**Background**

We supply drives to builders of printing presses, who fit them inside their own machines. A press has shafts that are turned a few degrees at each job change to set a roller gap or a register. Today an operator does this by hand. We need a servo-driven actuator that bolts to the press frame and swings such a shaft to a commanded angle.

**Goals**

- Turn the shaft with 20 Nm in either direction, over a range of at least 20°.
- Cover that range within 1 s. Settings are short moves; the shaft stands still most of the time.
- Hold the setting under full load with the power off.
- Know its position at power-up without a reference run.
- Allow the position feedback and the electrical connectors to be replaced in a workshop without taking the rotor out. Lubrication must be possible on the press.

**Constraints**

- Volume: 120 a year.
- Output: a plain shaft, Ø42 mm, free at one end, whose axis runs 50 mm in front of the frame's mounting face where the actuator takes hold of it. It may lie up to 0.5 mm nearer or farther.
- Mounting: two M12 screws through the frame, 54 mm apart. The shaft may lean up to 8° toward or away from the frame, out of parallel with the line through them. The builder drills these holes where we specify along the frame.
- Room, over the whole travel and without cable plugs: 480 mm along the frame and square to the shaft, 170 mm out from the frame, 115 mm along the shaft.
- Mass: 9 kg at most, so that one fitter can hold it in place.
- Supply: a servo drive for 3 × 400 V, with 24 V available. The press's cables end in M23 plugs, Ø28 mm for power and Ø26 mm for signals, and come from the end away from the shaft.
- Environment: paper dust and splashed cleaning fluid. Electrical parts need IP64; moving parts sit behind the press's guards.

The designer's answer:

**What 20 Nm asks of a screw**

1. **Arm of 55 mm.** A lever on the shaft turns the actuator's stroke into the swing. I allow −14° to +12° off square, 26° in all, so the fitter need not clamp the lever at an exact angle. At 14°, 20 Nm takes 20 / (0.055 × cos 14°) = 375 N. I design for 440 N to cover friction in the pivots. A 40 mm arm would need about 605 N, or 0.62 Nm at the screw, and its two Ø42 bores would overlap. At 55 mm, 13 mm of steel stands between them, and 8 mm where the clamp's slit ends. The stroke is 55 × (sin 12° + sin 14°) = 24.7 mm.

2. **Trapezoidal screw, Tr 12 × 3.** With greased bronze at friction 0.1, 440 N needs 0.45 Nm. A ball screw at 90% efficiency would need 0.23 Nm, but would run back freely, and this shaft stands still most of the time. The motor gives 0.6 Nm continuously and 2.4 Nm at peak.

3. **750 rpm.** This moves the nut at 37.5 mm/s, so the whole stroke takes 0.66 s. The thread slides at π × 10.5 × 750 / 60 = 0.41 m/s. At the inner end of the stroke, six of the nut's eight turns are fully engaged and carry 440 / (6 × π × 10.5 × 1.5) = 1.5 MPa.

**Where the screw can run**

4. **Outside the shaft.** Between shaft and frame there is only 50 − 21 = 29 mm, too little for a motor. The screw therefore runs on the far side, 103 mm from the frame.

5. **Only the spindle tilts.** The nut follows an arc that rises 55 × (1 − cos 14°) = 1.6 mm. The whole actuator could hang on a pivot, but then the motor's weight would rest on the screw and its cables would move. Instead the spindle tilts with the ball of a size 20 rod end, and the motor stays bolted to the frame. An Oldham coupling behind the ball takes the offset. With the shaft 50 mm from the frame, the nut lies 55 − 53 = 2 mm off the motor's axis at mid travel, which makes 2 × 56 / 113 = 1.0 mm at the coupling. The rod end's half-turn setting adds up to 0.56 mm and a shaft 0.5 mm too far out 0.25 mm. That is 1.8 of the coupling's 2 mm.

6. **The nut is its own pivot.** A bronze cylinder, Ø42 × 50, swivels in the lever and carries the thread crosswise. It can also roll about the spindle, which lets the shaft lean 8° toward or away from the frame.

**Keeping the screw force out of the motor**

7. **Thrust stack.** A 51104 thrust bearing stands on each side of the ball. One bears on a collar backed by the spindle's Ø20 shoulder, the other on a lock nut. The lock nut tightens against the end of the journal, so shims set the end play and tightening torque does not. An oil-filled bush in the ball guides the journal.

8. **Anchor block.** The rod end's M20 × 1.5 shank screws into a C45 block, 62 × 80 × 38. The force bends the shank at the block's face with 440 × 41 = 18 Nm, about 31 MPa at the thread root. On the frame, the two M12 screws share 440 × 103 / 18.5 = 2.4 kN of prying force.

9. **Plate and coupling housing.** These carry only the motor's weight and torque. The plate is 12 mm thick, doweled to the block, and ends 0.5 mm short of the frame so that only the block bears there.

10. **Lever.** An M8 screw closes its slit bore on the shaft. At 15 kN and friction 0.1 it grips with 15,000 × 0.1 × 0.042 = 63 Nm, less what bends the halves. The spindle necks down to Ø9 where the lever's mouth swings across it.

11. **Stops.** The floors of two reliefs in the nut meet a Ø14 shoulder and a washer on the spindle's tip, 0.5 mm beyond each end of the stroke.

**Holding and remembering the setting**

12. **Brake.** The lead angle is 5.2°, which barely locks itself. With no friction at all, 440 N turns the screw with 440 × 0.003 / 2π = 0.21 Nm. A 24 V permanent-magnet brake holds 0.9 Nm without current.

13. **Multiturn encoder.** It counts 4,096 turns; the stroke needs 8.2.

14. **A motor that opens from behind.** A closed catalogue motor would fit the same Ø40 pilot, but its encoder is not ours to reach. I build the motor round a frameless stator, in 6061 housings that conduct heat and save weight. Removing the rear housing leaves the encoder in the open, while the rotor stays in its bearings.

15. **Cables.** Two angled M23 connectors face backward, 26.2 mm apart. The plugs' radii add up to 27 mm, so the elbows are set 2° outward. Inside, three differently keyed plugs join the leads under the rear cover. No cable crosses a moving joint.

**Making 120 a year**

At this volume the metal pieces are cut from bar, without moulds or dies.

- Block, plate, coupling housing, lever: C45, milled and blackened. Bores that must align are finished in one set-up where possible.
- Spindle, motor shaft: 42CrMo4, turned, seats ground.
- Rotor core: 42CrMo4, reamed, then milled with flats for the magnets.
- Collar, lock nut: C45, with spigot and thrust face turned in one chucking so that the bearings sit square.
- Trunnion nut: phosphor bronze, turned, then held crosswise for its thread.
- Motor housings, flange, cover, end shield: 6061-T6, turned or milled; outside pieces painted with their seats masked.
- Coil board: etched FR4. Lead guard: turned laminate.
- Bought: stator, magnets, brake, encoder, connectors, coupling, rod end, bearings, seals and fasteners.

**Assembly**

1. Build the motor: stator into its housing, rotor with brake and end shield from behind, front bearing and flange, encoder, rear housing, plugs, cover.
2. Press the bush into the ball. Screw the rod end into the block and lock it.
3. Pass the spindle, with collar and outer bearing, through the ball. Add the inner bearing and lock nut.
4. Fit the plate, the coupling and the coupling housing.
5. Bolt on the motor. Tighten its coupling hub through two side holes.
6. Fit the nut in the lever, run it onto the screw, and add the stop washer.
7. On the press, clamp the lever, find the inner stop at low current, and set the travel and torque limits.

**Check against the brief**

- Torque: met. 440 N gives 23.5 Nm at 14°, for 0.45 of 0.6 Nm.
- Range: met, 26°.
- Time: 0.66 s at steady speed; ramps to be tested.
- Holding without power: met, 0.9 against 0.21 Nm.
- Position at power-up: met, 4,096 turns counted against 8.2.
- Service: met in part. Grease for the thread goes in through the lever's far mouth, and the thrust bearings lie open on both sides of the ball. The nut's pivot has no grease path yet: the lever needs a drilled hole with a grease nipple there. To change a connector, its sockets must be prised out of a dab of adhesive.
- Shaft 0.5 mm out of place or leaning by 8°: met on nominal sizes, with 0.2 mm of coupling travel left. The machining tolerances between ball and motor must be added up before release.
- Room: met, 431 × 150 × 103 mm over the travel.
- Mass: met by estimate, about 8 of 9 kg: 6.4 kg of mechanism and 1.6 kg of motor.
- Plugs: met, about 1 mm apart.
- Mounting: met, two M12 threads 54 mm apart.
- Supply: met, with a 400 V stator and a 24 V brake.
- IP64: to be tested. A lip seal and seven O-rings close the motor.

Weak spots that stay open:

- The stops have no buffers. A hit at full speed can wedge the nut and overload the coupling, so the drive's limits must be set. The impact has to be worked out against the coupling's 6 Nm peak; if it is higher, the stops need buffers.
- A dry thread at friction 0.2 needs 0.70 Nm, more than the motor's rating. Greasing is not optional, and its interval has yet to be found by test.
- Thread play of 0.12 mm and pivot play of 0.08 mm give about 0.2° at the shaft. The rod end's play comes on top. Settings should be approached from one side, and the builder must tell us what error is allowed.
- If the frame's face runs on past the lever, the lever's toe clears it by about 1.6 mm, and by 1.1 mm with the shaft 0.5 mm too near. We must ask the builder whether it does.

design.py (build123d, millimetres) builds the pieces and their assembly, and ends with product, the parts list, where each made piece names the folder of its shop programs. Its other words: bodies: what moves as one, the first standing still; joins: how the copies of a body hold; joints: a tree, each at 0 in the pose drawn; stops: copies that meet at the end of a range; loops: pins that close a linkage; couples: gears, screws, belts and cables; cables: drawn only; order: each copy with the way it comes from, and how far; show: about six seconds of the product at work; stands: false if it is held, hung or bolted down; mounted: what a wall, door or bench holds; along: threaded on before the wire is fixed; hosted: borne by the machine named in part_of; part_of: the larger machine; yearly: how many are made in a year; spec: the ratings, loads, sizes and flows of such a product; drives: what moves each axis; tools: tool points with their payload. Part 1 of 3:

FILE: design.py
"""Pivoting servo screw actuator: a servo motor turns a lead screw, whose trunnion nut swings a clamp lever on a shaft of the host machine."""

from collections import namedtuple
from math import cos, degrees, hypot, radians, sin, sqrt, tan

from build123d import *


Tap = namedtuple("Tap", "d pitch depth drilled")  # a tapped hole: thread, its pitch, its depth, the depth of the tap drill
Clip = namedtuple("Clip", "seat groove slot thickness band lug")  # a retaining ring with its groove

AXIS_HEIGHT = 40
EDGE = 0.5  # broken edges and lead-ins
SLIP = 0.04  # play of a spigot, taken off the shaft
SNUG = 0.02  # play of the pilots that line up the motor
RUN = 0.04  # play of a plain bearing, taken off the shaft
SWIVEL = 0.08  # H7/e8, play of the greased trunnion
PRESS = 0.03  # interference of a press fit
SHRINK = 0.08  # H7/u7 of the stator: half of it is left when the housing is at 100 C
CORE_FIT = 0.04  # H7/s6 under the rotor core: the upper limit of the ground seat
HUB_FIT = 0.03  # H7/s6 under the brake's thin hub: the upper limit of the ground seat
RING_FIT = 0.01  # k5 under a ball bearing's inner ring
NIP = 0.03  # a trapped rim or ring stands so much proud, and is squeezed by the screws

# Standard parts
CAP_HEADS = {2: (3.8, 1.5), 3: (5.5, 2.5), 5: (8.5, 4), 8: (13, 6)}  # ISO 4762: head, key
CLEAR = {2: 2.4, 2.5: 2.9, 3: 3.4, 5: 5.5, 8: 9}  # ISO 273, medium
M3_COUNTERBORE_D, M3_COUNTERBORE = 6, 3.5
SHAFT_CLIP = Clip(12, 11.5, 1.1, 1, 1.8, 3.3)  # DIN 471
TAIL_CLIP = Clip(10, 9.6, 1.1, 1, 1.8, 3.3)  # DIN 471
NUT_CLIP = Clip(42, 39.5, 1.85, 1.75, 4.5, 6.5)  # DIN 471
KEY_W, KEY_L, KEY_SEAT_L, KEY_SEAT, KEYWAY = 3, 8, 8.2, 1.8, 1.4  # DIN 6885 A
CORD, GLAND_W, GLAND_DEPTH = 1.5, 2.15, 1.15  # metric O-rings and their grooves: squeezed 23%, filled 71%
FACE_RING_D, FACE_CORD, FACE_GLAND_W, FACE_GLAND_DEPTH = 46, 1, 1.4, 0.75  # the O-ring between the housings: squeezed 25%, filled 75%
GLAND_FROM_END = 2  # from a spigot's end to its groove

# Motor, outside. Depths run backward from the flange face.
FLANGE_W, FLANGE_D, FLANGE_T = 55, 74, 7
PILOT_D, PILOT_L = 40, 2.5  # size 55 servo flange: pilot 40, bolt circle 63
BOLT_CIRCLE = 63
BODY_W, BODY_D, WAIST_D = 51, 61, 57.5
STATOR_HOUSING_L, WAIST_L, WAIST_BLEND = 100, 79, 7.5
SCOOP_D, SCOOP_FLOOR_D, SCOOP_L, SCOOP_RAMP = 12.7, 52, 19, 11.5  # room for the flange screws
REAR_HOUSING_L, COVER_T = 67, 8
PAD_L, PAD_TOP = 26, 29.5
SEAM = 0.3
REAR_HOUSING_AT = FLANGE_T + STATOR_HOUSING_L
COVER_AT = REAR_HOUSING_AT + REAR_HOUSING_L

# Motor, inside. The rear bearing locates the shaft beside the brake, so that heat leaves the air gap alone; the front bearing floats.
FRONT_BEARING, FRONT_BEARING_AT = (12, 28, 8, 17.1), 5.5  # 6001: bore, outside, width, inner ring
REAR_BEARING, BEARING_LIP_D = (10, 22, 6, 13.8), 19  # 6900
BALL_SHARE = 0.28  # a ball's diameter, of the outside less the bore
SPRING_H, SPRING_T, SPRING_BITE = 1.5, 0.3, 0.1  # wave spring ahead of the floating bearing
LIP_SEAL_D, LIP_SEAL_W, SEAL_SHOULDER_D = 22, 4, 20.5
FLANGE_SPIGOT_L, COVER_SPIGOT_L = 8, 6
STATOR_D, STATOR_BORE, STACK_AT, STACK_L = 44, 25, 22, 48
SLOTS, TOOTH_W, YOKE_D, TIP_T, SLOT_MOUTH = 9, 4, 38.6, 1.2, 2
FIRST_COIL = 10  # degrees
LINER_T, END_CAP_T, COIL_W, COIL_END, COIL_IN, COIL_OUT = 0.4, 1, 9.6, 5, 14.3, 18.2
POTTING_D, POTTING_BORE, POTTING_COVER = 41.5, 25.8, 1  # resin round the end windings
COIL_PIN_D, COIL_PIN_R, COIL_PIN_SIDE = 0.8, 16.5, 2.2
POLES, CORE_AF, CORE_BORE, MAGNET_W, MAGNET_T, MAGNET_EDGE = 6, 18, 14, 10.2, 2.9, 0.9
MAGNET_SKEW = 360 / 18 / 2  # half the cogging period of 9 slots and 6 poles
BANDAGE_T = 0.25
REGISTER_D = 42  # behind the stator's shoulder
CLOCK_ANGLE, CLOCK_W, CLOCK_R, CLOCK_PLAY, CLOCK_PIN_L = 45, 3, 21.8, 0.1, 6  # one keyway clocks the stator and the end shield
BOARD_D, BOARD_BORE, BOARD_T, BOARD_AT, SOLDER_HOLE = 41, 26, 1.6, 77, 1.1
REGISTER_LINER_T, REGISTER_LINER_L = 0.18, 26  # aramid paper between the board and the earthed housing
REGISTER_LINER_AT = STACK_AT + STACK_L + COIL_END
PHASE_PAD_R, PHASE_PAD_ANGLES = 17, (354, 274, 314)  # U, V, W
SENSOR_D, SENSOR_L, SENSOR_R, SENSOR_ANGLE, SENSOR_SEAT = 2.4, 13, 19, 230, 6  # in its double sleeve
SENSOR_NOTCH_D, SENSOR_NOTCH_R = 5, 20  # in the board's rim
SHIELD_T, SHIELD_SPIGOT_L, SHIELD_RIM_D, SHIELD_RIM_T, SHIELD_BOSS_D = 10, 5, 45, 1.5, 43  # its rim is trapped between the housings
SHIELD_FLAT = 13.5  # the leads pass under it
SHIELD_AT = REAR_HOUSING_AT - SHIELD_SPIGOT_L
BRAKE_D, BRAKE_L, BRAKE_BORE, BRAKE_SPIGOT_L, BRAKE_GAP = 30, 16, 14.5, 1, 0.2
BRAKE_LUG_R, BRAKE_LUG_W, BRAKE_LUG_T, BRAKE_SCREW_R, BRAKE_SCREW_ANGLES = 18.5, 8, 4, 15.5, (90, 205, 335)  # uneven, so that it fits one way
BRAKE_HUB_L, BRAKE_HUB_D, BRAKE_SEAT_D = 5.8, 13.5, 10
BRAKE_SHIM_D = 13  # between hub and bearing: its thickness is picked to set the air gap, which is gauged before the guard goes on
BRAKE_HUB_AT = SHIELD_AT - BRAKE_L - BRAKE_GAP - BRAKE_HUB_L
REAR_BEARING_AT = SHIELD_AT + BRAKE_SPIGOT_L
GUARD_D, GUARD_ROOM_D, GUARD_AT, GUARD_L, GUARD_SEAT_L = 32.4, 31, 81.5, 10.5, 5.5
ENCODER_D, ENCODER_L, ENCODER_LEGS, ENCODER_TAB_T, ENCODER_SCREW_R = 35, 31, 4.5, 0.5, 19.5
ENCODER_SHAFT_D, ENCODER_SCREW_SEAT, TAPER_D, TAPER_L, TAPER = 10, 26, 7, 8, 1 / 10
ENCODER_PLUG, ENCODER_PLUG_R, ENCODER_PLUG_ANGLE = (9, 10, 6), 12.5, 75
ENCODER_AT = SHIELD_AT + SHIELD_T
ENCODER_END = ENCODER_AT + ENCODER_LEGS + ENCODER_L
ENCODER_ROOM_D, COVER_SEAT_D, COVER_RECESS_D, COVER_RECESS = 43.5, 44, 38, 5
BRIDGE_AT, BRIDGE_T, BRIDGE_W, WINDOW_R, WINDOW_CORNER = 158, 8, 10, 21.5, 5  # under the cover it carries the sockets and the earth screw
SOCKETS = {"Phase": (12, 3, 0), "Brake": (-3.2, 2, 1), "Sensor": (-11.5, 2, -1)}  # x on the bridge, poles, side of the key
POLE_PITCH, SOCKET_WALL, SOCKET_T, SOCKET_L, SOCKET_TOP, PLUG_NOSE, PLUG_L = 3, 0.6, 4.4, 9, 7, 4, 6
SOCKET_PLAY = 0.1  # in its channel, where a dab of adhesive holds it
EARTH_X, LUG_T, LUG_L, LUG_BARREL_D = 3.3, 0.6, 9, 2.6
SHAFT_END_D, SHAFT_END, SHAFT_SHOULDER = 9, 20, 4.5  # ahead of the flange face
SHAFT_COLLAR_D, SHAFT_REAR_D = 16, 13
SHAFT_TAIL = ENCODER_AT + 1
FLANGE_SCREWS = (44, 24)  # pitch across, pitch up
TIE_SCREWS, COVER_SCREWS, TIE_GRIP = (42.5, 31.5), (31.5, 42.5), 32
FLANGE_TAP = Tap(3, 0.5, 10, 12)
TIE_TAP = Tap(3, 0.5, 9.5, 11.5)
COVER_TAP = Tap(3, 0.5, 7, 9)
ENCODER_TAP = Tap(2, 0.4, 4.2, 5)
EARTH_TAP = Tap(3, 0.5, BRIDGE_T + 1, BRIDGE_T + 2)
TAIL_TAP = Tap(3, 0.5, 16, 18.5)
CONNECTOR_TAP = Tap(2.5, 0.45, 6.2, 7)

# Connectors, M23 x 1. Each elbow swivels on its foot, and stays set by the friction of its seal.
CONNECTOR_PITCH, CONNECTOR_AT = 26.2, REAR_HOUSING_AT + PAD_L / 2
CONNECTOR_SPLAY = 2  # degrees outward: so set, the nuts of a power plug of 28 and a signal plug of 26 stand 1 apart
FOOT_W, FOOT_T, FOOT_SCREWS, DRIVER_GROOVE_W = 25, 2.5, 19.8, 5.7
SWIVEL_D, SWIVEL_L, NECK_BORE, BARREL_BORE = 19, 6, 15.5, 13
NECK_D, NECK_TOP, BARREL_D, BARREL_H, BARREL_L = 23, 12.5, 26, 20, 23.5
SLEEVE_D, SLEEVE_L, SLEEVE_BORE = 23, 17.5, 19.5
INSERT_D, INSERT_AT, INSERT_L = 16, 18, 10
LEAD_SLOT_W, LEAD_SLOT_L, LEAD_SLOT_FLOOR = 11, 14, 11
FOOT_RING_D = 17.5

# Coupling housing and plate. Stations run forward from the motor's flange face.
HOUSING_W, HOUSING_L = 60, 52
CAVITY_D, PILOT_SEAT_L = 35, 3.5
ACCESS_D, ACCESS_AT, ACCESS_PITCH = 10, 9.5, 18
MOTOR_TAP = Tap(5, 0.8, 11, 14)
PLATE_T, PLATE_H, PLATE_BORE = 12, 80, 40
PLATE_SCREWS = 45
PLATE_TAP = Tap(8, 1.25, 16, 20)
HOUSING_SPIGOT_L = 3  # in the plate's bore
STUD_AT, STUD_PITCH = 56, 44  # two studs, whose nuts draw the plate onto the block
STUD_TAP, STUD_L, STUD_POINT_D, STUD_POINT_L = Tap(8, 1.25, 15, 20), 35, 6, 6  # DIN 561
STUD_NUT, STUD_FREE = (8, 13, 4), 0.2  # ISO 4035: thread, across flats, height; room under the stud's head
DOWEL_D, DOWEL_L, DOWEL_AT, DOWEL_PITCH, DOWEL_SEAT = 6, 12, 92, 26, 7  # ISO 2338, between plate and block
DOWEL_FIT = 0.02  # tight in the block, loose in the plate

# Anchor block and rod end. Block, plate and motor stand still; the spindle alone tilts on the ball as the nut follows its arc.
BLOCK_W, BLOCK_NEAR, BLOCK_FAR = 38, 41, 103
PLATE_REACH = BLOCK_FAR - EDGE  # only the block bears on the machine's frame
SHANK_TAP = Tap(20, 1.5, 41, 46)
MOUNT_TAP, MOUNT_PITCH = Tap(12, 1.75, 24, 30), 54  # for the machine's frame
EYE_D, EYE_W, BALL_D, BALL_W, BALL_BORE, SHANK_L, SHANK_THREAD_L = 50, 18, 35, 25, 20, 78, 47  # ISO 12240-4, series K, size 20
EYE_SEAM = 0.15  # the forging's seam is ground off as a band
JAM_NUT, JAM_NUT_ANGLE = (20, 30, 9), 12  # DIN 936
BALL_AT = HOUSING_L + PLATE_T + BLOCK_W / 2

HUB_D, HUB_L, TENON_W, TENON_H = 25, 16, 6, 4
DISC_L, DISC_GAP, TENON_PLAY, DISC_FLOAT = 12, 0.4, 0.06, 2
HUB_SEAT = 3  # from the slit to the clamp screws' heads
DISC_AT = SHAFT_SHOULDER + HUB_L + DISC_GAP

# Thrust stack, between a shoulder of the spindle and the lock nut
THRUST_BORE, THRUST_D, THRUST_W, THRUST_WASHER_T, THRUST_BALL_D, THRUST_BALLS = 20, 35, 10, 2.7, 5.5, 14  # 51104
SHIM_D, SHIM_T = 28, 0.5  # DIN 988: their thickness is picked to take out the end play
COLLAR_D, COLLAR_W, COLLAR_EDGE = 32, 14, 1
SET_SCREW, SET_SCREW_L, SET_SCREW_ANGLE = Tap(6, 1, 10.5, 12), 8, 105
SET_SEAT_W, SET_SEAT_R = 8, 7.5  # on this flat the set screw only stops the collar turning
JOURNAL_D, JOURNAL_L, BUSH_L = 16, 26, 25  # in an ISO 2795 bush
LOCK_THREAD, LOCK_PITCH, LOCK_RELIEF_D, LOCK_RELIEF_W = 12, 1, 10.4, 3
LOCK_NUT_AF, LOCK_HEX_L, LOCK_FLANGE_D, LOCK_FLANGE_T = 19, 6, 29, 2
SPINDLE_AT = DISC_AT + DISC_L + DISC_GAP
INNER_SHIM_AT = BALL_AT - BALL_W / 2 - THRUST_W - SHIM_T
LOCK_NUT_AT = INNER_SHIM_AT - LOCK_FLANGE_T - LOCK_HEX_L
JOURNAL_AT = BALL_AT - JOURNAL_L / 2
COLLAR_AT = BALL_AT + BALL_W / 2 + THRUST_W + SHIM_T
TENON_ANGLE = (SET_SCREW_ANGLE - 90) / 2

# Lever. Its y runs from the nut to the clamp bore.
LEVER_W, LEVER_T, LEVER_HEEL, LEVER_TOE, ARM = 68, 40, 38, 94, 55
CLAMP_D = 42  # H7, for the host machine's shaft
SLIT_W, SLIT_RELIEF = 4, 5
PASSAGE_D = 30
FLARE, FLARE_DEPTH = 5, 10  # the far mouth is drawn out toward the clamp bore, where the stop washer passes
CLAMP_SCREW_AT, CLAMP_COUNTERBORE_D = 84, 14
CLAMP_SEAT, CLAMP_TAP = 18, Tap(8, 1.25, 25, 29)  # both from the slit's middle
SWING, SWING_END = -14, 12  # degrees off square: as drawn, at the inner end of the stroke
ROLL = -8  # the nut turns on its thread, so the host's shaft may stand at any angle about the spindle
STROKE = round(ARM * (sin(radians(SWING_END)) - sin(radians(SWING))), 1)

# Spindle and nut: Tr 12 x 3, ISO 2904. With moly grease (friction 0.1) 440 N take 0.45 Nm; the thread is greased again through the far mouth.
SPINDLE_D, SHOULDER_AT, SPINDLE_NECK_D, NECK_FILLET = 20, 141, 9, 1.5
THREAD_D, LEAD, FLANK, CREST_PLAY, FLANK_PLAY = 12, 3, 15, 0.25, 0.06
PITCH_D, ROOT_D, NUT_CORE_D = THREAD_D - LEAD / 2, THREAD_D - LEAD - 2 * CREST_PLAY, THREAD_D - LEAD
NUT_D, NUT_L, NUT_EDGE, NUT_AT = 42, 50, 1, 183
NUT_RELIEF_D, NUT_THREAD_L = 17, 24  # the nut is alike from both sides, and the floors of its reliefs meet the stops
CLIP_PLAY, CLIP_ANGLE = 0.05, -26

# Stops: a shoulder on the spindle and a washer on its tip. At its peak the motor presses 1.4 kN on either, and backs out with 1 Nm.
OVERTRAVEL = 0.5  # from each end of the stroke to its stop
STOP_D, STOP_L, RUN_OUT_L = 14, 12, 5
STOP_WASHER, STOP_TAP = (5.3, 15, 2), Tap(5, 0.8, 12, 14.5)  # DIN 7349: bore, outside, thickness
STOP_AT = NUT_AT - NUT_THREAD_L / 2 - OVERTRAVEL
SPINDLE_END = NUT_AT + NUT_THREAD_L / 2 + STROKE + OVERTRAVEL


# ---------------------------------------------------------------- helpers

def polar(r, angle):
    return r * cos(radians(angle)), r * sin(radians(angle))


def corners(across, up):
    return [(sx * across / 2, sy * up / 2) for sx, sy in ((1, 1), (-1, 1), (-1, -1), (1, -1))]


def chamfered(points):
    """(d, z) points; a third number breaks that corner by so much."""
    out = []
    for i, (d, z, *edge) in enumerate(points):
        for d2, z2, *_ in (points[i - 1], points[(i + 1) % len(points)]) if edge else ():
            share = edge[0] / hypot((d2 - d) / 2, z2 - z)
            out.append((d + (d2 - d) * share, z + (z2 - z) * share))
        out += [] if edge else [(d, z)]
    return out


def half_section(points):
    """The sketch of a turned piece about Z, through (d, z) points."""
    with BuildSketch(Plane.XZ) as section:
        with BuildLine():
            Polyline([(d / 2, z) for d, z in chamfered(points)], close=True)
        make_face()
    return section.sketch


def ring(bore, outside, z0, z1, edge=0):
    """The half section of a plain ring."""
    return half_section([(d, z, edge) if edge else (d, z) for d, z in ((bore, z0), (outside, z0), (outside, z1), (bore, z1))])


def drill_point(d):
    return d / 2 / tan(radians(59))


def tapped_hole(tap, flat=False):
    """A blind tapped hole that runs down from z = 0, to a drill's point or a flat floor."""
    core = tap.d - tap.pitch
    point = 0 if flat else drill_point(core)
    with BuildPart() as hole:
        revolve(half_section([(0, 0), (tap.d, 0), (tap.d, -tap.depth), (core, -tap.depth), (core, -tap.drilled), (0, -tap.drilled - point)]), Axis.Z)
    return hole.part


def reamed_hole(d, depth):
    """A blind reamed hole that runs down from z = 0, with a lead-in; the drill went 1 deeper."""
    core = round(d - 0.2, 1)
    with BuildPart() as hole:
        revolve(half_section([(0, 0), (d + 2 * SEAM, 0), (d, -SEAM), (d, -depth), (core, -depth), (core, -depth - 1), (0, -depth - 1 - drill_point(core))]), Axis.Z)
    return hole.part


def motor_outline(plane, width=BODY_W, across_corners=BODY_D):
    """A square with turned corners."""
    with BuildSketch(plane) as outline:
        Rectangle(width, width)
        Circle(across_corners / 2, mode=Mode.INTERSECT)
    return outline.sketch


def gland(spigot_d, z):
    """The half section of an O-ring groove in a spigot, from z upward."""
    return ring(spigot_d - 2 * GLAND_DEPTH, spigot_d + 1, z, z + GLAND_W)


def groove_width(d, inside):
    """Width of the trapezoidal thread's groove at diameter d."""
    return LEAD / 2 + FLANK_PLAY + (PITCH_D - d if inside else d - PITCH_D) * tan(radians(FLANK))


def thread_turn(inside):
    """One right-hand turn of the thread's groove, which starts on +X at z = 0."""
    root, mouth = (THREAD_D + 2 * CREST_PLAY, NUT_CORE_D - 0.4) if inside else (ROOT_D, THREAD_D + 0.4)
    groove = half_section([(d, side * groove_width(d, inside) / 2) for d, side in ((root, -1), (mouth, -1), (mouth, 1), (root, 1))])
    with BuildPart() as turn:
        sweep(groove, path=Edge.make_helix(LEAD, LEAD, PITCH_D / 2), is_frenet=True)
    return turn.part


def key_seat(z):
    """The sketch of a key seat's floor in a shaft end, on its +X side."""
    with BuildSketch(Plane.YZ.offset(SHAFT_END_D / 2 - KEY_SEAT)) as seat:
        with Locations((0, z)):
            SlotOverall(KEY_SEAT_L, KEY_W, rotation=90)
    return seat.sketch


FLANGE_BOLTS = [polar(BOLT_CIRCLE / 2, 45 + 90 * k) for k in range(4)]
BRAKE_SCREWS = [polar(BRAKE_SCREW_R, angle) for angle in BRAKE_SCREW_ANGLES]
ENCODER_SCREWS = [(side * ENCODER_SCREW_R, 0) for side in (1, -1)]
CONNECTORS = (CONNECTOR_PITCH / 2, -CONNECTOR_PITCH / 2)  # power, signal
COIL_ANGLES = [FIRST_COIL + 360 / SLOTS * k for k in range(SLOTS)]
COIL_PINS = [[Rot(Z=angle) * Pos(COIL_PIN_R, side * COIL_PIN_SIDE) for side in (-1, 1)] for angle in COIL_ANGLES]
PHASE_PADS = [polar(PHASE_PAD_R, angle) for angle in PHASE_PAD_ANGLES]
STUDS = [(STUD_AT, side * STUD_PITCH / 2) for side in (1, -1)]
DOWELS = [(DOWEL_AT, side * DOWEL_PITCH / 2) for side in (1, -1)]


# ---------------------------------------------------------------- made pieces: motor (z runs backward, y up)

FLANGE_END = FLANGE_T + FLANGE_SPIGOT_L
FLANGE_GLAND_AT = FLANGE_END - GLAND_FROM_END - GLAND_W
SPRING_AT = FRONT_BEARING_AT - SPRING_H


def make_motor_flange():
    spigot, seat, seal_floor = STATOR_D - SLIP, FRONT_BEARING[1], LIP_SEAL_W - PILOT_L
    with BuildPart() as flange:
        extrude(motor_outline(Plane.XY, FLANGE_W, FLANGE_D), FLANGE_T)
        revolve(half_section([(0, -PILOT_L), (PILOT_D - SNUG, -PILOT_L, EDGE), (PILOT_D - SNUG, 0), (0, 0)]), Axis.Z)
        revolve(half_section([(0, FLANGE_T), (spigot, FLANGE_T), (spigot, FLANGE_END, EDGE), (0, FLANGE_END)]), Axis.Z)
        revolve(gland(STATOR_D, FLANGE_GLAND_AT), Axis.Z, mode=Mode.SUBTRACT)
        revolve(half_section([(0, -PILOT_L), (LIP_SEAL_D + 2 * EDGE, -PILOT_L), (LIP_SEAL_D, EDGE - PILOT_L), (LIP_SEAL_D, seal_floor), (SEAL_SHOULDER_D, seal_floor),
                              (SEAL_SHOULDER_D, SPRING_AT), (seat, SPRING_AT), (seat, FLANGE_END - EDGE), (seat + 2 * EDGE, FLANGE_END), (0, FLANGE_END)]), Axis.Z, mode=Mode.SUBTRACT)
        with Locations(FLANGE_BOLTS):
            Hole(CLEAR[5] / 2)
        with Locations(Plane.XY.reverse()):
            with Locations(corners(*FLANGE_SCREWS)):
                CounterBoreHole(CLEAR[3] / 2, M3_COUNTERBORE_D / 2, M3_COUNTERBORE)
    return flange.part


STATOR_SHOULDER = STACK_AT + STACK_L - FLANGE_T
FACE_GLAND_D = FACE_RING_D + FACE_CORD
WAIST_BLEND_R = (WAIST_BLEND**2 + ((BODY_D - WAIST_D) / 2) ** 2) / (BODY_D - WAIST_D)
SCOOP_PATH = [((SCOOP_FLOOR_D + SCOOP_D) / 2, 0), ((SCOOP_FLOOR_D + SCOOP_D) / 2, SCOOP_L), ((WAIST_D + SCOOP_D) / 2, SCOOP_L + SCOOP_RAMP)]  # radius, z


def scoop():
    """The flute in one corner: straight, then ramping out."""
    start, knee, end = (Vector(r, 0, z) for r, z in SCOOP_PATH)
    with BuildPart() as flute:
        for a, b in ((start, knee), (knee, end + (end - knee) * 0.2)):
            with BuildSketch(Plane(a, x_dir=(0, 1, 0), z_dir=b - a)):
                Circle(SCOOP_D / 2)
            extrude(amount=(b - a).length)
        with Locations(knee):
            Sphere(SCOOP_D / 2 - 0.005)
    return flute.part


def make_stator_housing():
    length = STATOR_HOUSING_L
    with BuildPart() as housing:
        with BuildSketch(Plane.XZ):
            with BuildLine():
                Polyline((BODY_D / 2, WAIST_L + WAIST_BLEND), (BODY_D / 2, length), (0, length), (0, 0), (WAIST_D / 2, 0), (WAIST_D / 2, WAIST_L))
                TangentArc((WAIST_D / 2, WAIST_L), (BODY_D / 2, WAIST_L + WAIST_BLEND), tangent=(0, 1))
            make_face()
        revolve(axis=Axis.Z)
        Box(BODY_W, BODY_W, length, align=(Align.CENTER, Align.CENTER, Align.MIN), mode=Mode.INTERSECT)
        chamfer(housing.faces().sort_by(Axis.Z)[-1].edges(), SEAM)
        with PolarLocations(0, 4, start_angle=45):
            add(scoop(), mode=Mode.SUBTRACT)
        revolve(half_section([(0, 0), (STATOR_D + 2 * EDGE, 0), (STATOR_D, EDGE), (STATOR_D, STATOR_SHOULDER), (REGISTER_D, STATOR_SHOULDER),
                              (REGISTER_D, length - EDGE), (REGISTER_D + 2 * EDGE, length), (0, length)]), Axis.Z, mode=Mode.SUBTRACT)
        with Locations(Rot(Z=CLOCK_ANGLE)):
            Box(CLOCK_R + CLOCK_PLAY, CLOCK_W + CLOCK_PLAY, length, align=(Align.MIN, Align.CENTER, Align.MIN), mode=Mode.SUBTRACT)
        revolve(ring(FACE_GLAND_D - FACE_GLAND_W, FACE_GLAND_D + FACE_GLAND_W, length - FACE_GLAND_DEPTH, length), Axis.Z, mode=Mode.SUBTRACT)
        with Locations(Plane.XY.reverse()):
            with Locations(corners(*FLANGE_SCREWS)):
                add(tapped_hole(FLANGE_TAP), mode=Mode.SUBTRACT)
        with Locations([(x, y, length) for x, y in corners(*TIE_SCREWS)]):
            add(tapped_hole(TIE_TAP), mode=Mode.SUBTRACT)
    return housing.part


SHIELD_SEAT_L = BRAKE_SPIGOT_L + REAR_BEARING[2]
SHIELD_OUTSIDE = [(REGISTER_D - SNUG, 0, EDGE), (REGISTER_D - SNUG, SHIELD_SPIGOT_L), (SHIELD_RIM_D - SLIP, SHIELD_SPIGOT_L), (SHIELD_RIM_D - SLIP, SHIELD_SPIGOT_L + SHIELD_RIM_T + NIP),
                  (SHIELD_BOSS_D, SHIELD_SPIGOT_L + SHIELD_RIM_T + NIP), (SHIELD_BOSS_D, SHIELD_T, SEAM)]
CLOCK_PIN_SEAT = REGISTER_D / 2 - CLOCK_R + CLOCK_PIN_L
CLOCK_PIN_PLACE = Rot(Z=CLOCK_ANGLE) * Pos(REGISTER_D / 2, 0, SHIELD_SPIGOT_L / 2) * Rot(Y=90)


def make_end_shield():
    """It carries the locating bearing, the brake's magnet ahead of it and the encoder behind."""
    seat = REAR_BEARING[1]
    with BuildPart() as shield:
        revolve(half_section([(seat, 0, SEAM), *SHIELD_OUTSIDE, (BEARING_LIP_D, SHIELD_T), (BEARING_LIP_D, SHIELD_SEAT_L), (seat, SHIELD_SEAT_L)]), Axis.Z)
        split(bisect_by=Plane.XZ.offset(SHIELD_FLAT), keep=Keep.BOTTOM)
        with Locations([(x, y, SHIELD_T) for x, y in BRAKE_SCREWS]):
            CounterBoreHole(CLEAR[3] / 2, M3_COUNTERBORE_D / 2, M3_COUNTERBORE)
        with Locations([(x, y, SHIELD_T) for x, y in ENCODER_SCREWS]):
            add(tapped_hole(ENCODER_TAP), mode=Mode.SUBTRACT)
        with Locations(CLOCK_PIN_PLACE):
            add(reamed_hole(CLOCK_W - DOWEL_FIT, CLOCK_PIN_SEAT), mode=Mode.SUBTRACT)
    return shield.part


BRIDGE_Z = BRIDGE_AT - REAR_HOUSING_AT
CONNECTOR_SCREWS = [(u + du, PAD_L / 2 + dz) for u in CONNECTORS for du, dz in corners(FOOT_SCREWS, FOOT_SCREWS)]  # x, z


def socket_width(poles):
    return poles * POLE_PITCH + SOCKET_WALL


def make_rear_housing():
    length, floor = REAR_HOUSING_L, BRIDGE_Z + BRIDGE_T
    with BuildPart() as housing:
        extrude(motor_outline(Plane.XY), length)
        chamfer(housing.faces().sort_by(Axis.Z)[-1].edges(), SEAM)
        Box(BODY_W, PAD_TOP, PAD_L, align=(Align.CENTER, Align.MIN, Align.MIN))
        revolve(half_section([(0, 0), (SHIELD_RIM_D + 2 * SEAM, 0), (SHIELD_RIM_D, SEAM), (SHIELD_RIM_D, SHIELD_RIM_T), (ENCODER_ROOM_D, SHIELD_RIM_T), (ENCODER_ROOM_D, BRIDGE_Z),
                              (0, BRIDGE_Z)]), Axis.Z, mode=Mode.SUBTRACT)
        revolve(half_section([(0, floor), (COVER_SEAT_D, floor), (COVER_SEAT_D, length - EDGE), (COVER_SEAT_D + 2 * EDGE, length), (0, length)]), Axis.Z, mode=Mode.SUBTRACT)
        # the leads drop from the connectors into the encoder's room
        with BuildSketch(Plane.XZ.offset(-PAD_TOP)):
            with Locations([(u, PAD_L / 2) for u in CONNECTORS]):
                SlotOverall(LEAD_SLOT_L, LEAD_SLOT_W, rotation=90)
        extrude(amount=PAD_TOP - LEAD_SLOT_FLOOR, mode=Mode.SUBTRACT)
        with Locations([Location((x, PAD_TOP, z), (-90, 0, 0)) for x, z in CONNECTOR_SCREWS]):
            add(tapped_hole(CONNECTOR_TAP, flat=True), mode=Mode.SUBTRACT)
        # bridge: a window above and below it, a channel for each socket, the earth screw
        with BuildSketch(Plane.XY.offset(BRIDGE_Z)) as windows:
            Circle(WINDOW_R)
            Rectangle(BODY_W, BRIDGE_W, mode=Mode.SUBTRACT)
            fillet(windows.vertices().filter_by(lambda corner: abs(corner.Y) < BRIDGE_W), WINDOW_CORNER)
        extrude(amount=BRIDGE_T, mode=Mode.SUBTRACT)
        for x, poles, _ in SOCKETS.values():
            with Locations((x, 0, floor)):
                Box(socket_width(poles), BRIDGE_W + 2 * WINDOW_CORNER, SOCKET_T, align=(Align.CENTER, Align.CENTER, Align.MAX), mode=Mode.SUBTRACT)
        with Locations((EARTH_X, 0, floor)):
            add(tapped_hole(EARTH_TAP), mode=Mode.SUBTRACT)
        # corners: tie screws and cover screws
        with Locations([(x, y, length) for x, y in corners(*TIE_SCREWS)]):
            CounterBoreHole(CLEAR[3] / 2, M3_COUNTERBORE_D / 2, length - TIE_GRIP, depth=length)
        with Locations([(x, y, length) for x, y in corners(*COVER_SCREWS)]):
            add(tapped_hole(COVER_TAP), mode=Mode.SUBTRACT)
    return housing.part


COVER_GLAND_Z = GLAND_FROM_END - COVER_SPIGOT_L


def make_rear_cover():
    spigot = COVER_SEAT_D - SLIP
    with BuildPart() as cover:
        extrude(motor_outline(Plane.XY), COVER_T)
        chamfer(cover.faces().sort_by(Axis.Z)[-1].edges(), EDGE)
        revolve(half_section([(0, -COVER_SPIGOT_L), (spigot, -COVER_SPIGOT_L, EDGE), (spigot, 0), (0, 0)]), Axis.Z)
        revolve(gland(COVER_SEAT_D, COVER_GLAND_Z), Axis.Z, mode=Mode.SUBTRACT)
        revolve(ring(0, COVER_RECESS_D, -COVER_SPIGOT_L, COVER_RECESS), Axis.Z, mode=Mode.SUBTRACT)
        with Locations([(x, y, COVER_T) for x, y in corners(*COVER_SCREWS)]):
            CounterBoreHole(CLEAR[3] / 2, M3_COUNTERBORE_D / 2, M3_COUNTERBORE)
    return cover.part


SHAFT_KEY_AT = -SHAFT_SHOULDER - HUB_L / 2
SHAFT_GROOVES = [(SHAFT_CLIP, FRONT_BEARING_AT - SHAFT_CLIP.slot), (TAIL_CLIP, REAR_BEARING_AT + REAR_BEARING[2])]  # circlip, from
SHAFT_STEPS = [  # diameter, from, to
    (SHAFT_END_D, -SHAFT_END, -SHAFT_SHOULDER),
    (FRONT_BEARING[0] + RING_FIT, -SHAFT_SHOULDER, FRONT_BEARING_AT + FRONT_BEARING[2]),
    (SHAFT_COLLAR_D, FRONT_BEARING_AT + FRONT_BEARING[2], STACK_AT),
    (CORE_BORE + CORE_FIT, STACK_AT, STACK_AT + STACK_L),
    (SHAFT_REAR_D, STACK_AT + STACK_L, BRAKE_HUB_AT),
    (BRAKE_SEAT_D + HUB_FIT, BRAKE_HUB_AT, REAR_BEARING_AT - SHIM_T),
    (REAR_BEARING[0] + RING_FIT, REAR_BEARING_AT - SHIM_T, SHAFT_TAIL)]


def stepped(steps, edge=SEAM):
    """The (d, z) outline of a stepped shaft, each step with a lead-in on its free side."""
    points = [(0, steps[0][1])]
    for k, (d, z0, z1) in enumerate(steps):
        before, after = (steps[n][0] if 0 <= n < len(steps) else 0 for n in (k - 1, k + 1))
        points += [(d, z0, edge) if d > before + edge else (d, z0), (d, z1, edge) if d > after + edge else (d, z1)]
    return points + [(0, steps[-1][2])]


def make_motor_shaft():
    with BuildPart() as shaft:
        revolve(half_section(stepped(SHAFT_STEPS)), Axis.Z)
        for clip, z in SHAFT_GROOVES:
            revolve(ring(clip.groove, SHAFT_COLLAR_D, z, z + clip.slot), Axis.Z, mode=Mode.SUBTRACT)
        extrude(key_seat(SHAFT_KEY_AT), KEY_W, mode=Mode.SUBTRACT)
        # the encoder's taper and its central screw
        revolve(half_section([(0, SHAFT_TAIL), (TAPER_D, SHAFT_TAIL), (TAPER_D - TAPER * TAPER_L, SHAFT_TAIL - TAPER_L), (0, SHAFT_TAIL - TAPER_L)]), Axis.Z, mode=Mode.SUBTRACT)
        with Locations((0, 0, SHAFT_TAIL)):
            add(tapped_hole(TAIL_TAP), mode=Mode.SUBTRACT)
    return shaft.part


def make_rotor_core():
    """A flat for each magnet; the corners of one row are the end stops of the other."""
    with BuildPart() as core:
        for row in (0, 1):
            with BuildSketch(Plane.XY.offset(row * STACK_L / 2)):
                RegularPolygon(CORE_AF / 2, POLES, major_radius=False, rotation=180 / POLES + row * MAGNET_SKEW)
            extrude(amount=STACK_L / 2)
        with Locations((0, 0, STACK_L), Plane.XY.reverse()):
            CounterSinkHole(CORE_BORE / 2, CORE_BORE / 2 + SEAM, counter_sink_angle=90)
    return core.part


GUARD_BORE, GUARD_STEP = BRAKE_D + SLIP, GUARD_L - GUARD_SEAT_L


def make_lead_guard():
    """It sits on the brake's magnet, and keeps the leads off the spinning armature."""
    with BuildPart() as guard:
        revolve(half_section([(GUARD_ROOM_D, 0), (GUARD_D, 0, SEAM), (GUARD_D, GUARD_L), (GUARD_BORE, GUARD_L), (GUARD_BORE, GUARD_STEP), (GUARD_ROOM_D, GUARD_STEP)]), Axis.Z)
    return guard.part


def make_coil_board():
    with BuildPart() as board:
        with BuildSketch():
            Circle(BOARD_D / 2)
            Circle(BOARD_BORE / 2, mode=Mode.SUBTRACT)
            with Locations([pin for pins in COIL_PINS for pin in pins], PHASE_PADS):
                Circle(SOLDER_HOLE / 2, mode=Mode.SUBTRACT)
            with Locations(polar(SENSOR_NOTCH_R, SENSOR_ANGLE)):
                Circle(SENSOR_NOTCH_D / 2, mode=Mode.SUBTRACT)
        extrude(amount=BOARD_T)
    return board.part


# ---------------------------------------------------------------- made pieces: mechanism (z runs forward, y up)

def make_coupling_housing():
    spigot, end = PLATE_BORE - SLIP, HOUSING_L + HOUSING_SPIGOT_L
    with BuildPart() as housing:
        Box(HOUSING_W, HOUSING_W, HOUSING_L, align=(Align.CENTER, Align.CENTER, Align.MIN))
        chamfer(housing.edges().filter_by(Axis.Z), EDGE)
        chamfer(housing.faces().filter_by(Axis.Z).edges(), EDGE)
        revolve(half_section([(0, HOUSING_L), (spigot, HOUSING_L), (spigot, end, EDGE), (0, end)]), Axis.Z)
        revolve(half_section([(0, 0), (PILOT_D + 2 * EDGE, 0), (PILOT_D, EDGE), (PILOT_D, PILOT_SEAT_L), (CAVITY_D, PILOT_SEAT_L),
                              (CAVITY_D, end - EDGE), (CAVITY_D + 2 * EDGE, end), (0, end)]), Axis.Z, mode=Mode.SUBTRACT)
        with Locations(Plane.XY.reverse()):
            with Locations(FLANGE_BOLTS):
                add(tapped_hole(MOTOR_TAP), mode=Mode.SUBTRACT)
        with Locations([(x, y, HOUSING_L) for x, y in corners(PLATE_SCREWS, PLATE_SCREWS)]):
            add(tapped_hole(PLATE_TAP), mode=Mode.SUBTRACT)
        # a key reaches the coupling's clamp screws through these
        with Locations([Location((-HOUSING_W / 2, side * ACCESS_PITCH / 2, ACCESS_AT), (0, -90, 0)) for side in (1, -1)]):
            CounterSinkHole(ACCESS_D / 2, ACCESS_D / 2 + SEAM, depth=HOUSING_W / 2, counter_sink_angle=90)
    return housing.part


def make_plate():
    with BuildPart() as plate:
        with Locations((-HOUSING_W / 2, 0)):
            Box(HOUSING_W / 2 + PLATE_REACH, PLATE_H, PLATE_T, align=(Align.MIN, Align.CENTER, Align.MIN))
        Hole(PLATE_BORE / 2)
        chamfer(plate.edges().filter_by(Axis.Z).filter_by(lambda edge: abs(edge.center().Y) > PLATE_BORE / 2), EDGE)
        chamfer(plate.faces().filter_by(Axis.Z).edges(), EDGE)
        with Locations(corners(PLATE_SCREWS, PLATE_SCREWS), STUDS):
            Hole(CLEAR[8] / 2)
        with Locations([(x, y, PLATE_T) for x, y in DOWELS]):
            add(reamed_hole(DOWEL_D + DOWEL_FIT, DOWEL_SEAT), mode=Mode.SUBTRACT)
    return plate.part


BLOCK_L = BLOCK_FAR - BLOCK_NEAR


def make_anchor_block():
    """x runs from the face at the jam nut to the machine's frame, z from the face at the plate."""
    with BuildPart() as block:
        Box(BLOCK_L, PLATE_H, BLOCK_W, align=(Align.MIN, Align.CENTER, Align.MIN))
        chamfer(block.edges().filter_by(Axis.Z), EDGE)
        chamfer(block.faces().filter_by(Axis.Z).edges(), EDGE)
        with Locations(Location((0, 0, BLOCK_W / 2), (0, -90, 0))):
            add(tapped_hole(SHANK_TAP), mode=Mode.SUBTRACT)
        with Locations([Location((BLOCK_L, side * MOUNT_PITCH / 2, BLOCK_W / 2), (0, 90, 0)) for side in (1, -1)]):
            add(tapped_hole(MOUNT_TAP), mode=Mode.SUBTRACT)
        with Locations(Location((-BLOCK_NEAR, 0, 0), (180, 0, 0))):
            with Locations(STUDS):
                add(tapped_hole(STUD_TAP), mode=Mode.SUBTRACT)
            with Locations(DOWELS):
                add(reamed_hole(DOWEL_D - DOWEL_FIT, DOWEL_L / 2), mode=Mode.SUBTRACT)
    return block.part


SPINDLE_STEPS = [(d, x0 - SPINDLE_AT, x1 - SPINDLE_AT) for d, x0, x1 in (  # diameter, from, to
    (SHAFT_END_D, SPINDLE_AT, SPINDLE_AT + HUB_L),
    (LOCK_THREAD, SPINDLE_AT + HUB_L, JOURNAL_AT - LOCK_RELIEF_W),
    (LOCK_RELIEF_D, JOURNAL_AT - LOCK_RELIEF_W, JOURNAL_AT),
    (JOURNAL_D - RUN, JOURNAL_AT, COLLAR_AT + COLLAR_W),
    (SPINDLE_D, COLLAR_AT + COLLAR_W, SHOULDER_AT),
    (SPINDLE_NECK_D, SHOULDER_AT, STOP_AT - STOP_L),
    (STOP_D, STOP_AT - STOP_L, STOP_AT),
    (ROOT_D - 0.1, STOP_AT, STOP_AT + RUN_OUT_L),
    (THREAD_D, STOP_AT + RUN_OUT_L, SPINDLE_END))]
SPINDLE_KEY_AT = HUB_L / 2
SPINDLE_L, SET_SEAT_Z = SPINDLE_END - SPINDLE_AT, COLLAR_AT + COLLAR_W / 2 - SPINDLE_AT
THREAD_EDGE = 1.5
# The spindle's crest lies in the nut's groove: both start from the nut's middle.
SPINDLE_GROOVE_Z = NUT_AT - SPINDLE_AT + LEAD / 2 + LEAD * (SET_SCREW_ANGLE - ROLL) / 360


def spindle_outline():
    points = stepped(SPINDLE_STEPS)
    return points[:-3] + [(d, z, THREAD_EDGE) for d, z, _ in points[-3:-1]] + points[-1:]


def make_spindle():
    (neck, *neck_ends), (_, start, end) = SPINDLE_STEPS[-4], SPINDLE_STEPS[-1]
    first = SPINDLE_GROOVE_Z - LEAD * round((SPINDLE_GROOVE_Z - start) / LEAD + 1)
    turn = thread_turn(inside=False)
    with BuildPart() as spindle:
        revolve(half_section(spindle_outline()), Axis.Z)
        roots = spindle.edges().filter_by(GeomType.CIRCLE).filter_by(lambda edge: abs(edge.radius - neck / 2) < 0.01)
        fillet([edge for edge in roots if any(abs(edge.arc_center.Z - z) < 0.01 for z in neck_ends)], NECK_FILLET)
        extrude(key_seat(SPINDLE_KEY_AT), KEY_W, mode=Mode.SUBTRACT)
        with BuildSketch(Plane.YZ.offset(SET_SEAT_R)):
            with Locations((0, SET_SEAT_Z)):
                Rectangle(SPINDLE_D, SET_SEAT_W)
        extrude(amount=SET_SCREW_L, mode=Mode.SUBTRACT)
        for k in range(round((end - first) / LEAD) + 1):
            with Locations((0, 0, first + k * LEAD)):
                add(turn, mode=Mode.SUBTRACT)
        with Locations((0, 0, end)):
            add(tapped_hole(STOP_TAP), mode=Mode.SUBTRACT)
    return spindle.part


COLLAR_SPIGOT_L = COLLAR_AT - JOURNAL_AT - JOURNAL_L


def make_collar():
    """Its spigot carries the outer thrust bearing, and its back bears on the spindle's shoulder."""
    spigot = THRUST_BORE + RING_FIT
    with BuildPart() as collar:
        revolve(half_section([(JOURNAL_D, -COLLAR_SPIGOT_L, SEAM), (spigot, -COLLAR_SPIGOT_L, EDGE), (spigot, 0), (COLLAR_D, 0, EDGE), (COLLAR_D, COLLAR_W, COLLAR_EDGE),
                              (JOURNAL_D, COLLAR_W, EDGE)]), Axis.Z)
        with BuildSketch(Plane.YZ):
            with Locations((0, COLLAR_W / 2)):
                Circle(SET_SCREW.d / 2)
        extrude(amount=COLLAR_D / 2, mode=Mode.SUBTRACT)
    return collar.part


LOCK_NUT_L = JOURNAL_AT - LOCK_NUT_AT


def make_lock_nut():
    """Its spigot carries the inner thrust bearing, and is drawn up against the journal."""
    spigot, face = THRUST_BORE + RING_FIT, LOCK_HEX_L + LOCK_FLANGE_T
    with BuildPart() as nut:
        revolve(half_section([(0, LOCK_HEX_L), (LOCK_FLANGE_D, LOCK_HEX_L), (LOCK_FLANGE_D, face), (spigot, face), (spigot, LOCK_NUT_L, EDGE), (0, LOCK_NUT_L)]), Axis.Z)
        extrude(hexagon(Plane.XY, LOCK_NUT_AF), LOCK_HEX_L)
        with Locations((0, 0, LOCK_NUT_L)):
            CounterSinkHole(LOCK_THREAD / 2, LOCK_THREAD / 2 + SEAM, counter_sink_angle=90)
    return nut.part


NUT_GROOVE_Z = LEVER_T / 2 + CLIP_PLAY


def make_trunnion_nut():
    """It swivels about Z; the thread runs along X."""
    turn, half = thread_turn(inside=True), NUT_THREAD_L // 2
    with BuildPart() as nut:
        revolve(half_section(stepped([(NUT_D - SWIVEL, -NUT_L / 2, NUT_L / 2)], NUT_EDGE)), Axis.Z)
        for side in (1, -1):
            revolve(ring(NUT_CLIP.groove, NUT_D + 1, side * NUT_GROOVE_Z, side * (NUT_GROOVE_Z + NUT_CLIP.slot)), Axis.Z, mode=Mode.SUBTRACT)
        with Locations([Location((side * NUT_D / 2, 0, 0), (0, side * 90, 0)) for side in (1, -1)]):
            CounterBoreHole(NUT_CORE_D / 2, NUT_RELIEF_D / 2, NUT_D / 2 - half, depth=NUT_D / 2)
        for x in range(-half - LEAD, half + LEAD, LEAD):
            with Locations(Plane.YZ.offset(x)):
                add(turn, mode=Mode.SUBTRACT)
    return nut.part

def make_lever():
    """It lies about the nut's axis, Z; the spindle passes along X."""
    with BuildPart() as lever:
        with Locations((0, -LEVER_HEEL)):
            Box(LEVER_W, LEVER_HEEL + LEVER_TOE, LEVER_T, align=(Align.CENTER, Align.MIN, Align.CENTER))
        chamfer(lever.edges().filter_by(Axis.Z), EDGE)
        chamfer(lever.faces().filter_by(Axis.Z).edges(), EDGE)
        for y, d in ((0, NUT_D), (ARM, CLAMP_D)):
            with Locations((0, y, LEVER_T / 2), Location((0, y, -LEVER_T / 2), (180, 0, 0))):
                CounterSinkHole(d / 2, d / 2 + EDGE, counter_sink_angle=90)
        with Locations(Location((-LEVER_W / 2, 0, 0), (0, -90, 0))):
            CounterSinkHole(PASSAGE_D / 2, PASSAGE_D / 2 + EDGE, counter_sink_angle=90)
        with BuildSketch(Plane.YZ.offset(LEVER_W / 2)):
            with Locations((FLARE / 2, 0)):
                SlotCenterToCenter(FLARE, PASSAGE_D)
        extrude(amount=-FLARE_DEPTH, mode=Mode.SUBTRACT)
        with Locations(Location((-LEVER_W / 2, CLAMP_SCREW_AT, 0), (0, -90, 0))):
            CounterBoreHole(CLEAR[8] / 2, CLAMP_COUNTERBORE_D / 2, LEVER_W / 2 - CLAMP_SEAT, depth=LEVER_W / 2)
        with Locations(Location((0, CLAMP_SCREW_AT, 0), (0, -90, 0))):
            add(tapped_hole(CLAMP_TAP), mode=Mode.SUBTRACT)
        with Locations((0, ARM - CLAMP_D / 2 - SLIT_RELIEF)):
            Box(SLIT_W, LEVER_TOE, LEVER_T, align=(Align.CENTER, Align.MIN, Align.CENTER), mode=Mode.SUBTRACT)
    return lever.part


# ---------------------------------------------------------------- bought pieces: fasteners, bearings and seals

def hexagon(plane, across_flats):
    with BuildSketch(plane) as outline:
        RegularPolygon(across_flats / 2, 6, major_radius=False)
    return outline.sketch


def shank(d, length):
    """The (d, z) points of a screw from its tip to its head."""
    return [(0, -length), (d, -length, min(0.12 * d, 0.6)), (d, 0)]


def make_cap_screw(d, length):
    head, key = CAP_HEADS[d]
    with BuildPart() as screw:
        revolve(half_section([*shank(d, length), (head, 0), (head, d, 0.08 * d), (0, d)]), Axis.Z)
        extrude(hexagon(Plane.XY.offset(d), key), -0.55 * d, mode=Mode.SUBTRACT)
    return screw.part


def make_button_screw(d=2.5, length=8, head=4.7, height=1.4, key=1.5):
    with BuildPart() as screw:
        revolve(half_section([*shank(d, length), (head, 0), (head, 0.2), (head - 0.4, 0.55), (head - 1.4, 1.05), (key + 0.4, height), (0, height)]), Axis.Z)
        extrude(hexagon(Plane.XY.offset(height), key), -1, mode=Mode.SUBTRACT)
    return screw.part


def make_set_screw():
    with BuildPart() as screw:
        revolve(half_section([*shank(SET_SCREW.d, SET_SCREW_L), (0, 0)]), Axis.Z)
        extrude(hexagon(Plane.XY, SET_SCREW.d / 2), -3.1, mode=Mode.SUBTRACT)
    return screw.part


def make_hex_nut(d, across_flats, height):
    bevel, over = 0.093 * across_flats, across_flats * 1.16
    with BuildPart() as nut:
        extrude(hexagon(Plane.XY, across_flats), height)
        revolve(half_section([(d, 0), (across_flats, 0), (over, bevel / 2), (over, height - bevel / 2), (across_flats, height), (d, height)]), Axis.Z, mode=Mode.INTERSECT)
    return nut.part


def make_stud(across_flats=10, head=6):
    """Its small head is held while the nut is drawn up."""
    d, point = STUD_TAP.d, STUD_POINT_L - STUD_L
    with BuildPart() as screw:
        extrude(hexagon(Plane.XY, across_flats), head)
        revolve(half_section([(0, 0), (across_flats + 2, 0), (across_flats + 2, head - 0.6), (across_flats, head), (0, head)]), Axis.Z, mode=Mode.INTERSECT)
        revolve(half_section([(0, -STUD_L), (STUD_POINT_D, -STUD_L, EDGE), (STUD_POINT_D, point), (d, point, 0.6), (d, 0), (0, 0)]), Axis.Z)
    return screw.part


def make_dowel(d, length):
    with BuildPart() as pin:
        revolve(half_section(stepped([(d, 0, length)], d / 10)), Axis.Z)
    return pin.part


def make_washer(bore, outside, thickness):
    with BuildPart() as washer:
        revolve(ring(bore, outside, 0, thickness), Axis.Z)
    return washer.part


def make_circlip(clip):
    """As it sits in its groove, with its gap toward +X."""
    r, shift, gap = clip.groove / 2, clip.band / 4, clip.lug / 2
    with BuildPart() as circlip:
        with BuildSketch():
            with Locations((-shift, 0)):
                Circle(r + clip.band - shift)
            with Locations((r - clip.lug / 2, 0)):
                RectangleRounded(1.5 * clip.lug, gap + 2 * clip.lug, clip.lug / 3, align=(Align.MIN, Align.CENTER))
            Circle(r, mode=Mode.SUBTRACT)
        extrude(amount=clip.thickness)
        with Locations((r, 0)):
            Box(3 * clip.lug, gap, 4 * clip.thickness, mode=Mode.SUBTRACT)
        with Locations([(r + clip.lug * 0.55, side * (gap + clip.lug) / 2) for side in (1, -1)]):
            Hole(clip.lug * 0.19)
    return circlip.part


def make_inner_ring(bore, outside, width, inner):
    with BuildPart() as race:
        revolve(ring(bore, inner, 0, width), Axis.Z)
        with Locations((0, 0, width / 2)):
            Torus((bore + outside) / 4, BALL_SHARE * (outside - bore) / 2 + 0.02, mode=Mode.SUBTRACT)
    return race.part


def make_outer_ring(bore, outside, width, inner):  # with its seals, and its balls as one ring
    with BuildPart() as race:
        revolve(half_section([(inner + 0.6, 0), (outside, 0, 0.3), (outside, width, 0.3), (inner + 0.6, width)]), Axis.Z)
        with Locations((0, 0, width / 2)):
            Torus((bore + outside) / 4, BALL_SHARE * (outside - bore) / 2)
    return race.part


THRUST_TRACK = (THRUST_BORE + THRUST_D) / 4


def make_thrust_housing_washer():
    """Its back lies on z = 0."""
    with BuildPart() as washer:
        revolve(ring(THRUST_BORE + 1, THRUST_D, 0, THRUST_WASHER_T, 0.3), Axis.Z)
        with Locations((0, 0, THRUST_W / 2)):
            Torus(THRUST_TRACK, THRUST_BALL_D / 2 + 0.02, mode=Mode.SUBTRACT)
    return washer.part


def make_thrust_shaft_washer(cage=3):
    """With its balls and their cage."""
    with BuildPart() as washer:
        revolve(ring(THRUST_BORE, THRUST_D, THRUST_W - THRUST_WASHER_T, THRUST_W, 0.3), Axis.Z)
        revolve(ring(THRUST_BORE + 1, THRUST_D - 0.3, (THRUST_W - cage) / 2, (THRUST_W + cage) / 2, 0.3), Axis.Z)
        with Locations((0, 0, THRUST_W / 2)):
            with PolarLocations(THRUST_TRACK, THRUST_BALLS):
                Sphere(THRUST_BALL_D / 2)
    return washer.part


def make_bush(oversize=0.05):
    """Its bore is that of the pressed-in bush."""
    with BuildPart() as bush:
        revolve(ring(JOURNAL_D, BALL_BORE + oversize, 0, BUSH_L, SEAM), Axis.Z)
    return bush.part


def make_rod_end():
    """The bore lies along Z, the shank along X."""
    d = SHANK_TAP.d
    with BuildPart() as eye:
        with BuildSketch():
            with BuildLine():
                throat = polar(EYE_D / 2, 36)
                CenterArc((0, 0), EYE_D / 2, 36, 144)
                Polyline((-EYE_D / 2, 0), (EYE_D / 2 + 2, 0), (EYE_D / 2 + 2, d / 2), throat)
            make_face()
        revolve(axis=Axis.X)
        Box(2 * EYE_D, 2 * EYE_D, EYE_W, mode=Mode.INTERSECT)
        revolve(ring(EYE_D - 2 * EYE_SEAM, EYE_D + 1, -EYE_W / 2, EYE_W / 2).rotate(Axis.Z, 40), Axis.Z, 280, mode=Mode.SUBTRACT)
        with BuildSketch():
            Polygon((EYE_D / 2 - 1, 0), (SHANK_L, 0), (SHANK_L, d / 2 - 1), (SHANK_L - 1, d / 2), (EYE_D / 2 + 1, d / 2), (EYE_D / 2 - 1, d / 2 - 1.5), align=None)
        revolve(axis=Axis.X)
        Sphere(BALL_D / 2 + 0.03, mode=Mode.SUBTRACT)
        for side in (1, -1):  # the race's staked rim
            revolve(ring(0, BALL_D + 5, side * (EYE_W / 2 - 0.5), side * EYE_W), Axis.Z, mode=Mode.SUBTRACT)
    return eye.part


def make_ball():
    with BuildPart() as ball:
        Sphere(BALL_D / 2)
        Box(BALL_D + 1, BALL_D + 1, BALL_W, mode=Mode.INTERSECT)
        Hole(BALL_BORE / 2)
    return ball.part


def make_o_ring(bore, cord=CORD):
    with BuildPart() as o_ring:
        Torus((bore + cord) / 2, cord / 2)
    return o_ring.part


def make_lip_seal():
    d, coat = FRONT_BEARING[0], LIP_SEAL_D + 0.2  # its rubber coat is oversize
    with BuildPart() as seal:
        revolve(half_section([(d + 1.5, 0), (coat, 0), (coat, LIP_SEAL_W, 0.3), (LIP_SEAL_D - 2.5, LIP_SEAL_W), (LIP_SEAL_D - 2.5, 1.2), (d + 3, 1.2),
                              (d + 3, LIP_SEAL_W - 0.5), (d + 1, LIP_SEAL_W - 0.5), (d - 0.2, LIP_SEAL_W - 1.2)]), Axis.Z)
    return seal.part


def make_wave_spring(waves=3, bore=22, outside=27.6):
    """One open turn, as it is pressed between the flange and the bearing."""
    swing = (SPRING_H - SPRING_T) / 2 + SPRING_BITE
    with BuildPart() as spring:
        for angle in range(5, 356, 10):
            with BuildSketch(Plane.XZ.rotated((0, 0, angle))):
                with Locations(((bore + outside) / 4, SPRING_H / 2 + swing * cos(radians(waves * (angle - 5))))):
                    Rectangle((outside - bore) / 2, SPRING_T)
        loft(ruled=True)
    return spring.part


def make_key():
    """Its back lies toward +X, its length along Z."""
    with BuildPart() as key:
        with BuildSketch(Plane.YZ):
            SlotOverall(KEY_L, KEY_W, rotation=90)
        extrude(amount=KEY_W)
    return key.part


# ---------------------------------------------------------------- bought pieces: coupling

HUB_SCREW_Z = ACCESS_AT - SHAFT_SHOULDER


def make_coupling_hub():
    with BuildPart() as hub:
        Cylinder(HUB_D / 2, HUB_L + TENON_H, align=(Align.CENTER, Align.CENTER, Align.MIN))
        with BuildSketch(Plane.XY.offset(HUB_L)):
            Circle(HUB_D)
            Rectangle(3 * HUB_D, TENON_W, rotation=TENON_ANGLE, mode=Mode.SUBTRACT)
        extrude(amount=TENON_H, mode=Mode.SUBTRACT)
        Hole((SHAFT_END_D + 0.01) / 2)
        Box(SHAFT_END_D / 2 + KEYWAY, KEY_W, HUB_L + TENON_H, align=(Align.MIN, Align.CENTER, Align.MIN), mode=Mode.SUBTRACT)
        Box(1, HUB_D + 1, HUB_L - 2, align=(Align.CENTER, Align.CENTER, Align.MIN), mode=Mode.SUBTRACT)
        for side in (1, -1):
            seat = Plane.YZ.offset(-HUB_SEAT)
            for d, length in ((M3_COUNTERBORE_D, -HUB_D), (CLEAR[3], HUB_SEAT), (3, HUB_D)):
                with BuildSketch(seat):
                    with Locations((side * ACCESS_PITCH / 2, HUB_SCREW_Z)):
                        Circle(d / 2)
                extrude(amount=length, mode=Mode.SUBTRACT)
    return hub.part


def make_coupling_disc():
    """A slot in each face, square to the other."""
    with BuildPart() as disc:
        revolve(half_section(stepped([(HUB_D, 0, DISC_L)])), Axis.Z)
        with Locations(Rot(Z=TENON_ANGLE), Pos(Z=DISC_L) * Rot(Z=TENON_ANGLE + 90)):
            Box(HUB_D + 1, TENON_W + TENON_PLAY, 2 * TENON_H, mode=Mode.SUBTRACT)
    return disc.part


# ---------------------------------------------------------------- bought pieces: motor

def make_stator_stack():
    with BuildPart() as stack:
        with BuildSketch():
            Circle(STATOR_BORE / 2 + TIP_T)
            with PolarLocations(STATOR_BORE / 2, SLOTS, start_angle=FIRST_COIL + 180 / SLOTS):
                Rectangle(4 * TIP_T, SLOT_MOUTH, mode=Mode.SUBTRACT)
            with PolarLocations(0, SLOTS, start_angle=FIRST_COIL):
                Rectangle(YOKE_D / 2 + 1, TOOTH_W, align=(Align.MIN, Align.CENTER))
            Circle(STATOR_BORE / 2, mode=Mode.SUBTRACT)
        extrude(amount=STACK_L)
        revolve(ring(YOKE_D, STATOR_D + SHRINK, 0, STACK_L), Axis.Z)
    return stack.part


SENSOR_PLACE = Pos(*polar(SENSOR_R, SENSOR_ANGLE), BOARD_AT - SENSOR_SEAT)


def make_slot_insulation():
    """Slot liners, phase walls and the potting that fills all room round the coils, as one piece; its nose clocks the stator."""
    end = BOARD_AT - STACK_AT
    with BuildPart() as potting:
        revolve(half_section([(POTTING_BORE, -COIL_END - POTTING_COVER), (POTTING_D, -COIL_END - POTTING_COVER, EDGE), (POTTING_D, 0), (YOKE_D, 0), (YOKE_D, STACK_L), (POTTING_D, STACK_L),
                              (POTTING_D, end, EDGE), (POTTING_BORE, end)]), Axis.Z)
        with BuildSketch(Plane.XY.offset(STACK_L)):
            with PolarLocations(CLOCK_R, 1, start_angle=CLOCK_ANGLE):
                Rectangle(CLOCK_W, CLOCK_W, align=(Align.MAX, Align.CENTER))
        extrude(amount=COIL_END)
        add(make_stator_stack(), mode=Mode.SUBTRACT)
        with PolarLocations(0, SLOTS, start_angle=FIRST_COIL):
            add(make_coil(), mode=Mode.SUBTRACT)
        with Locations((*polar(SENSOR_R, SENSOR_ANGLE), end)):
            Hole((SENSOR_D + RUN) / 2, depth=SENSOR_SEAT)
    return potting.part
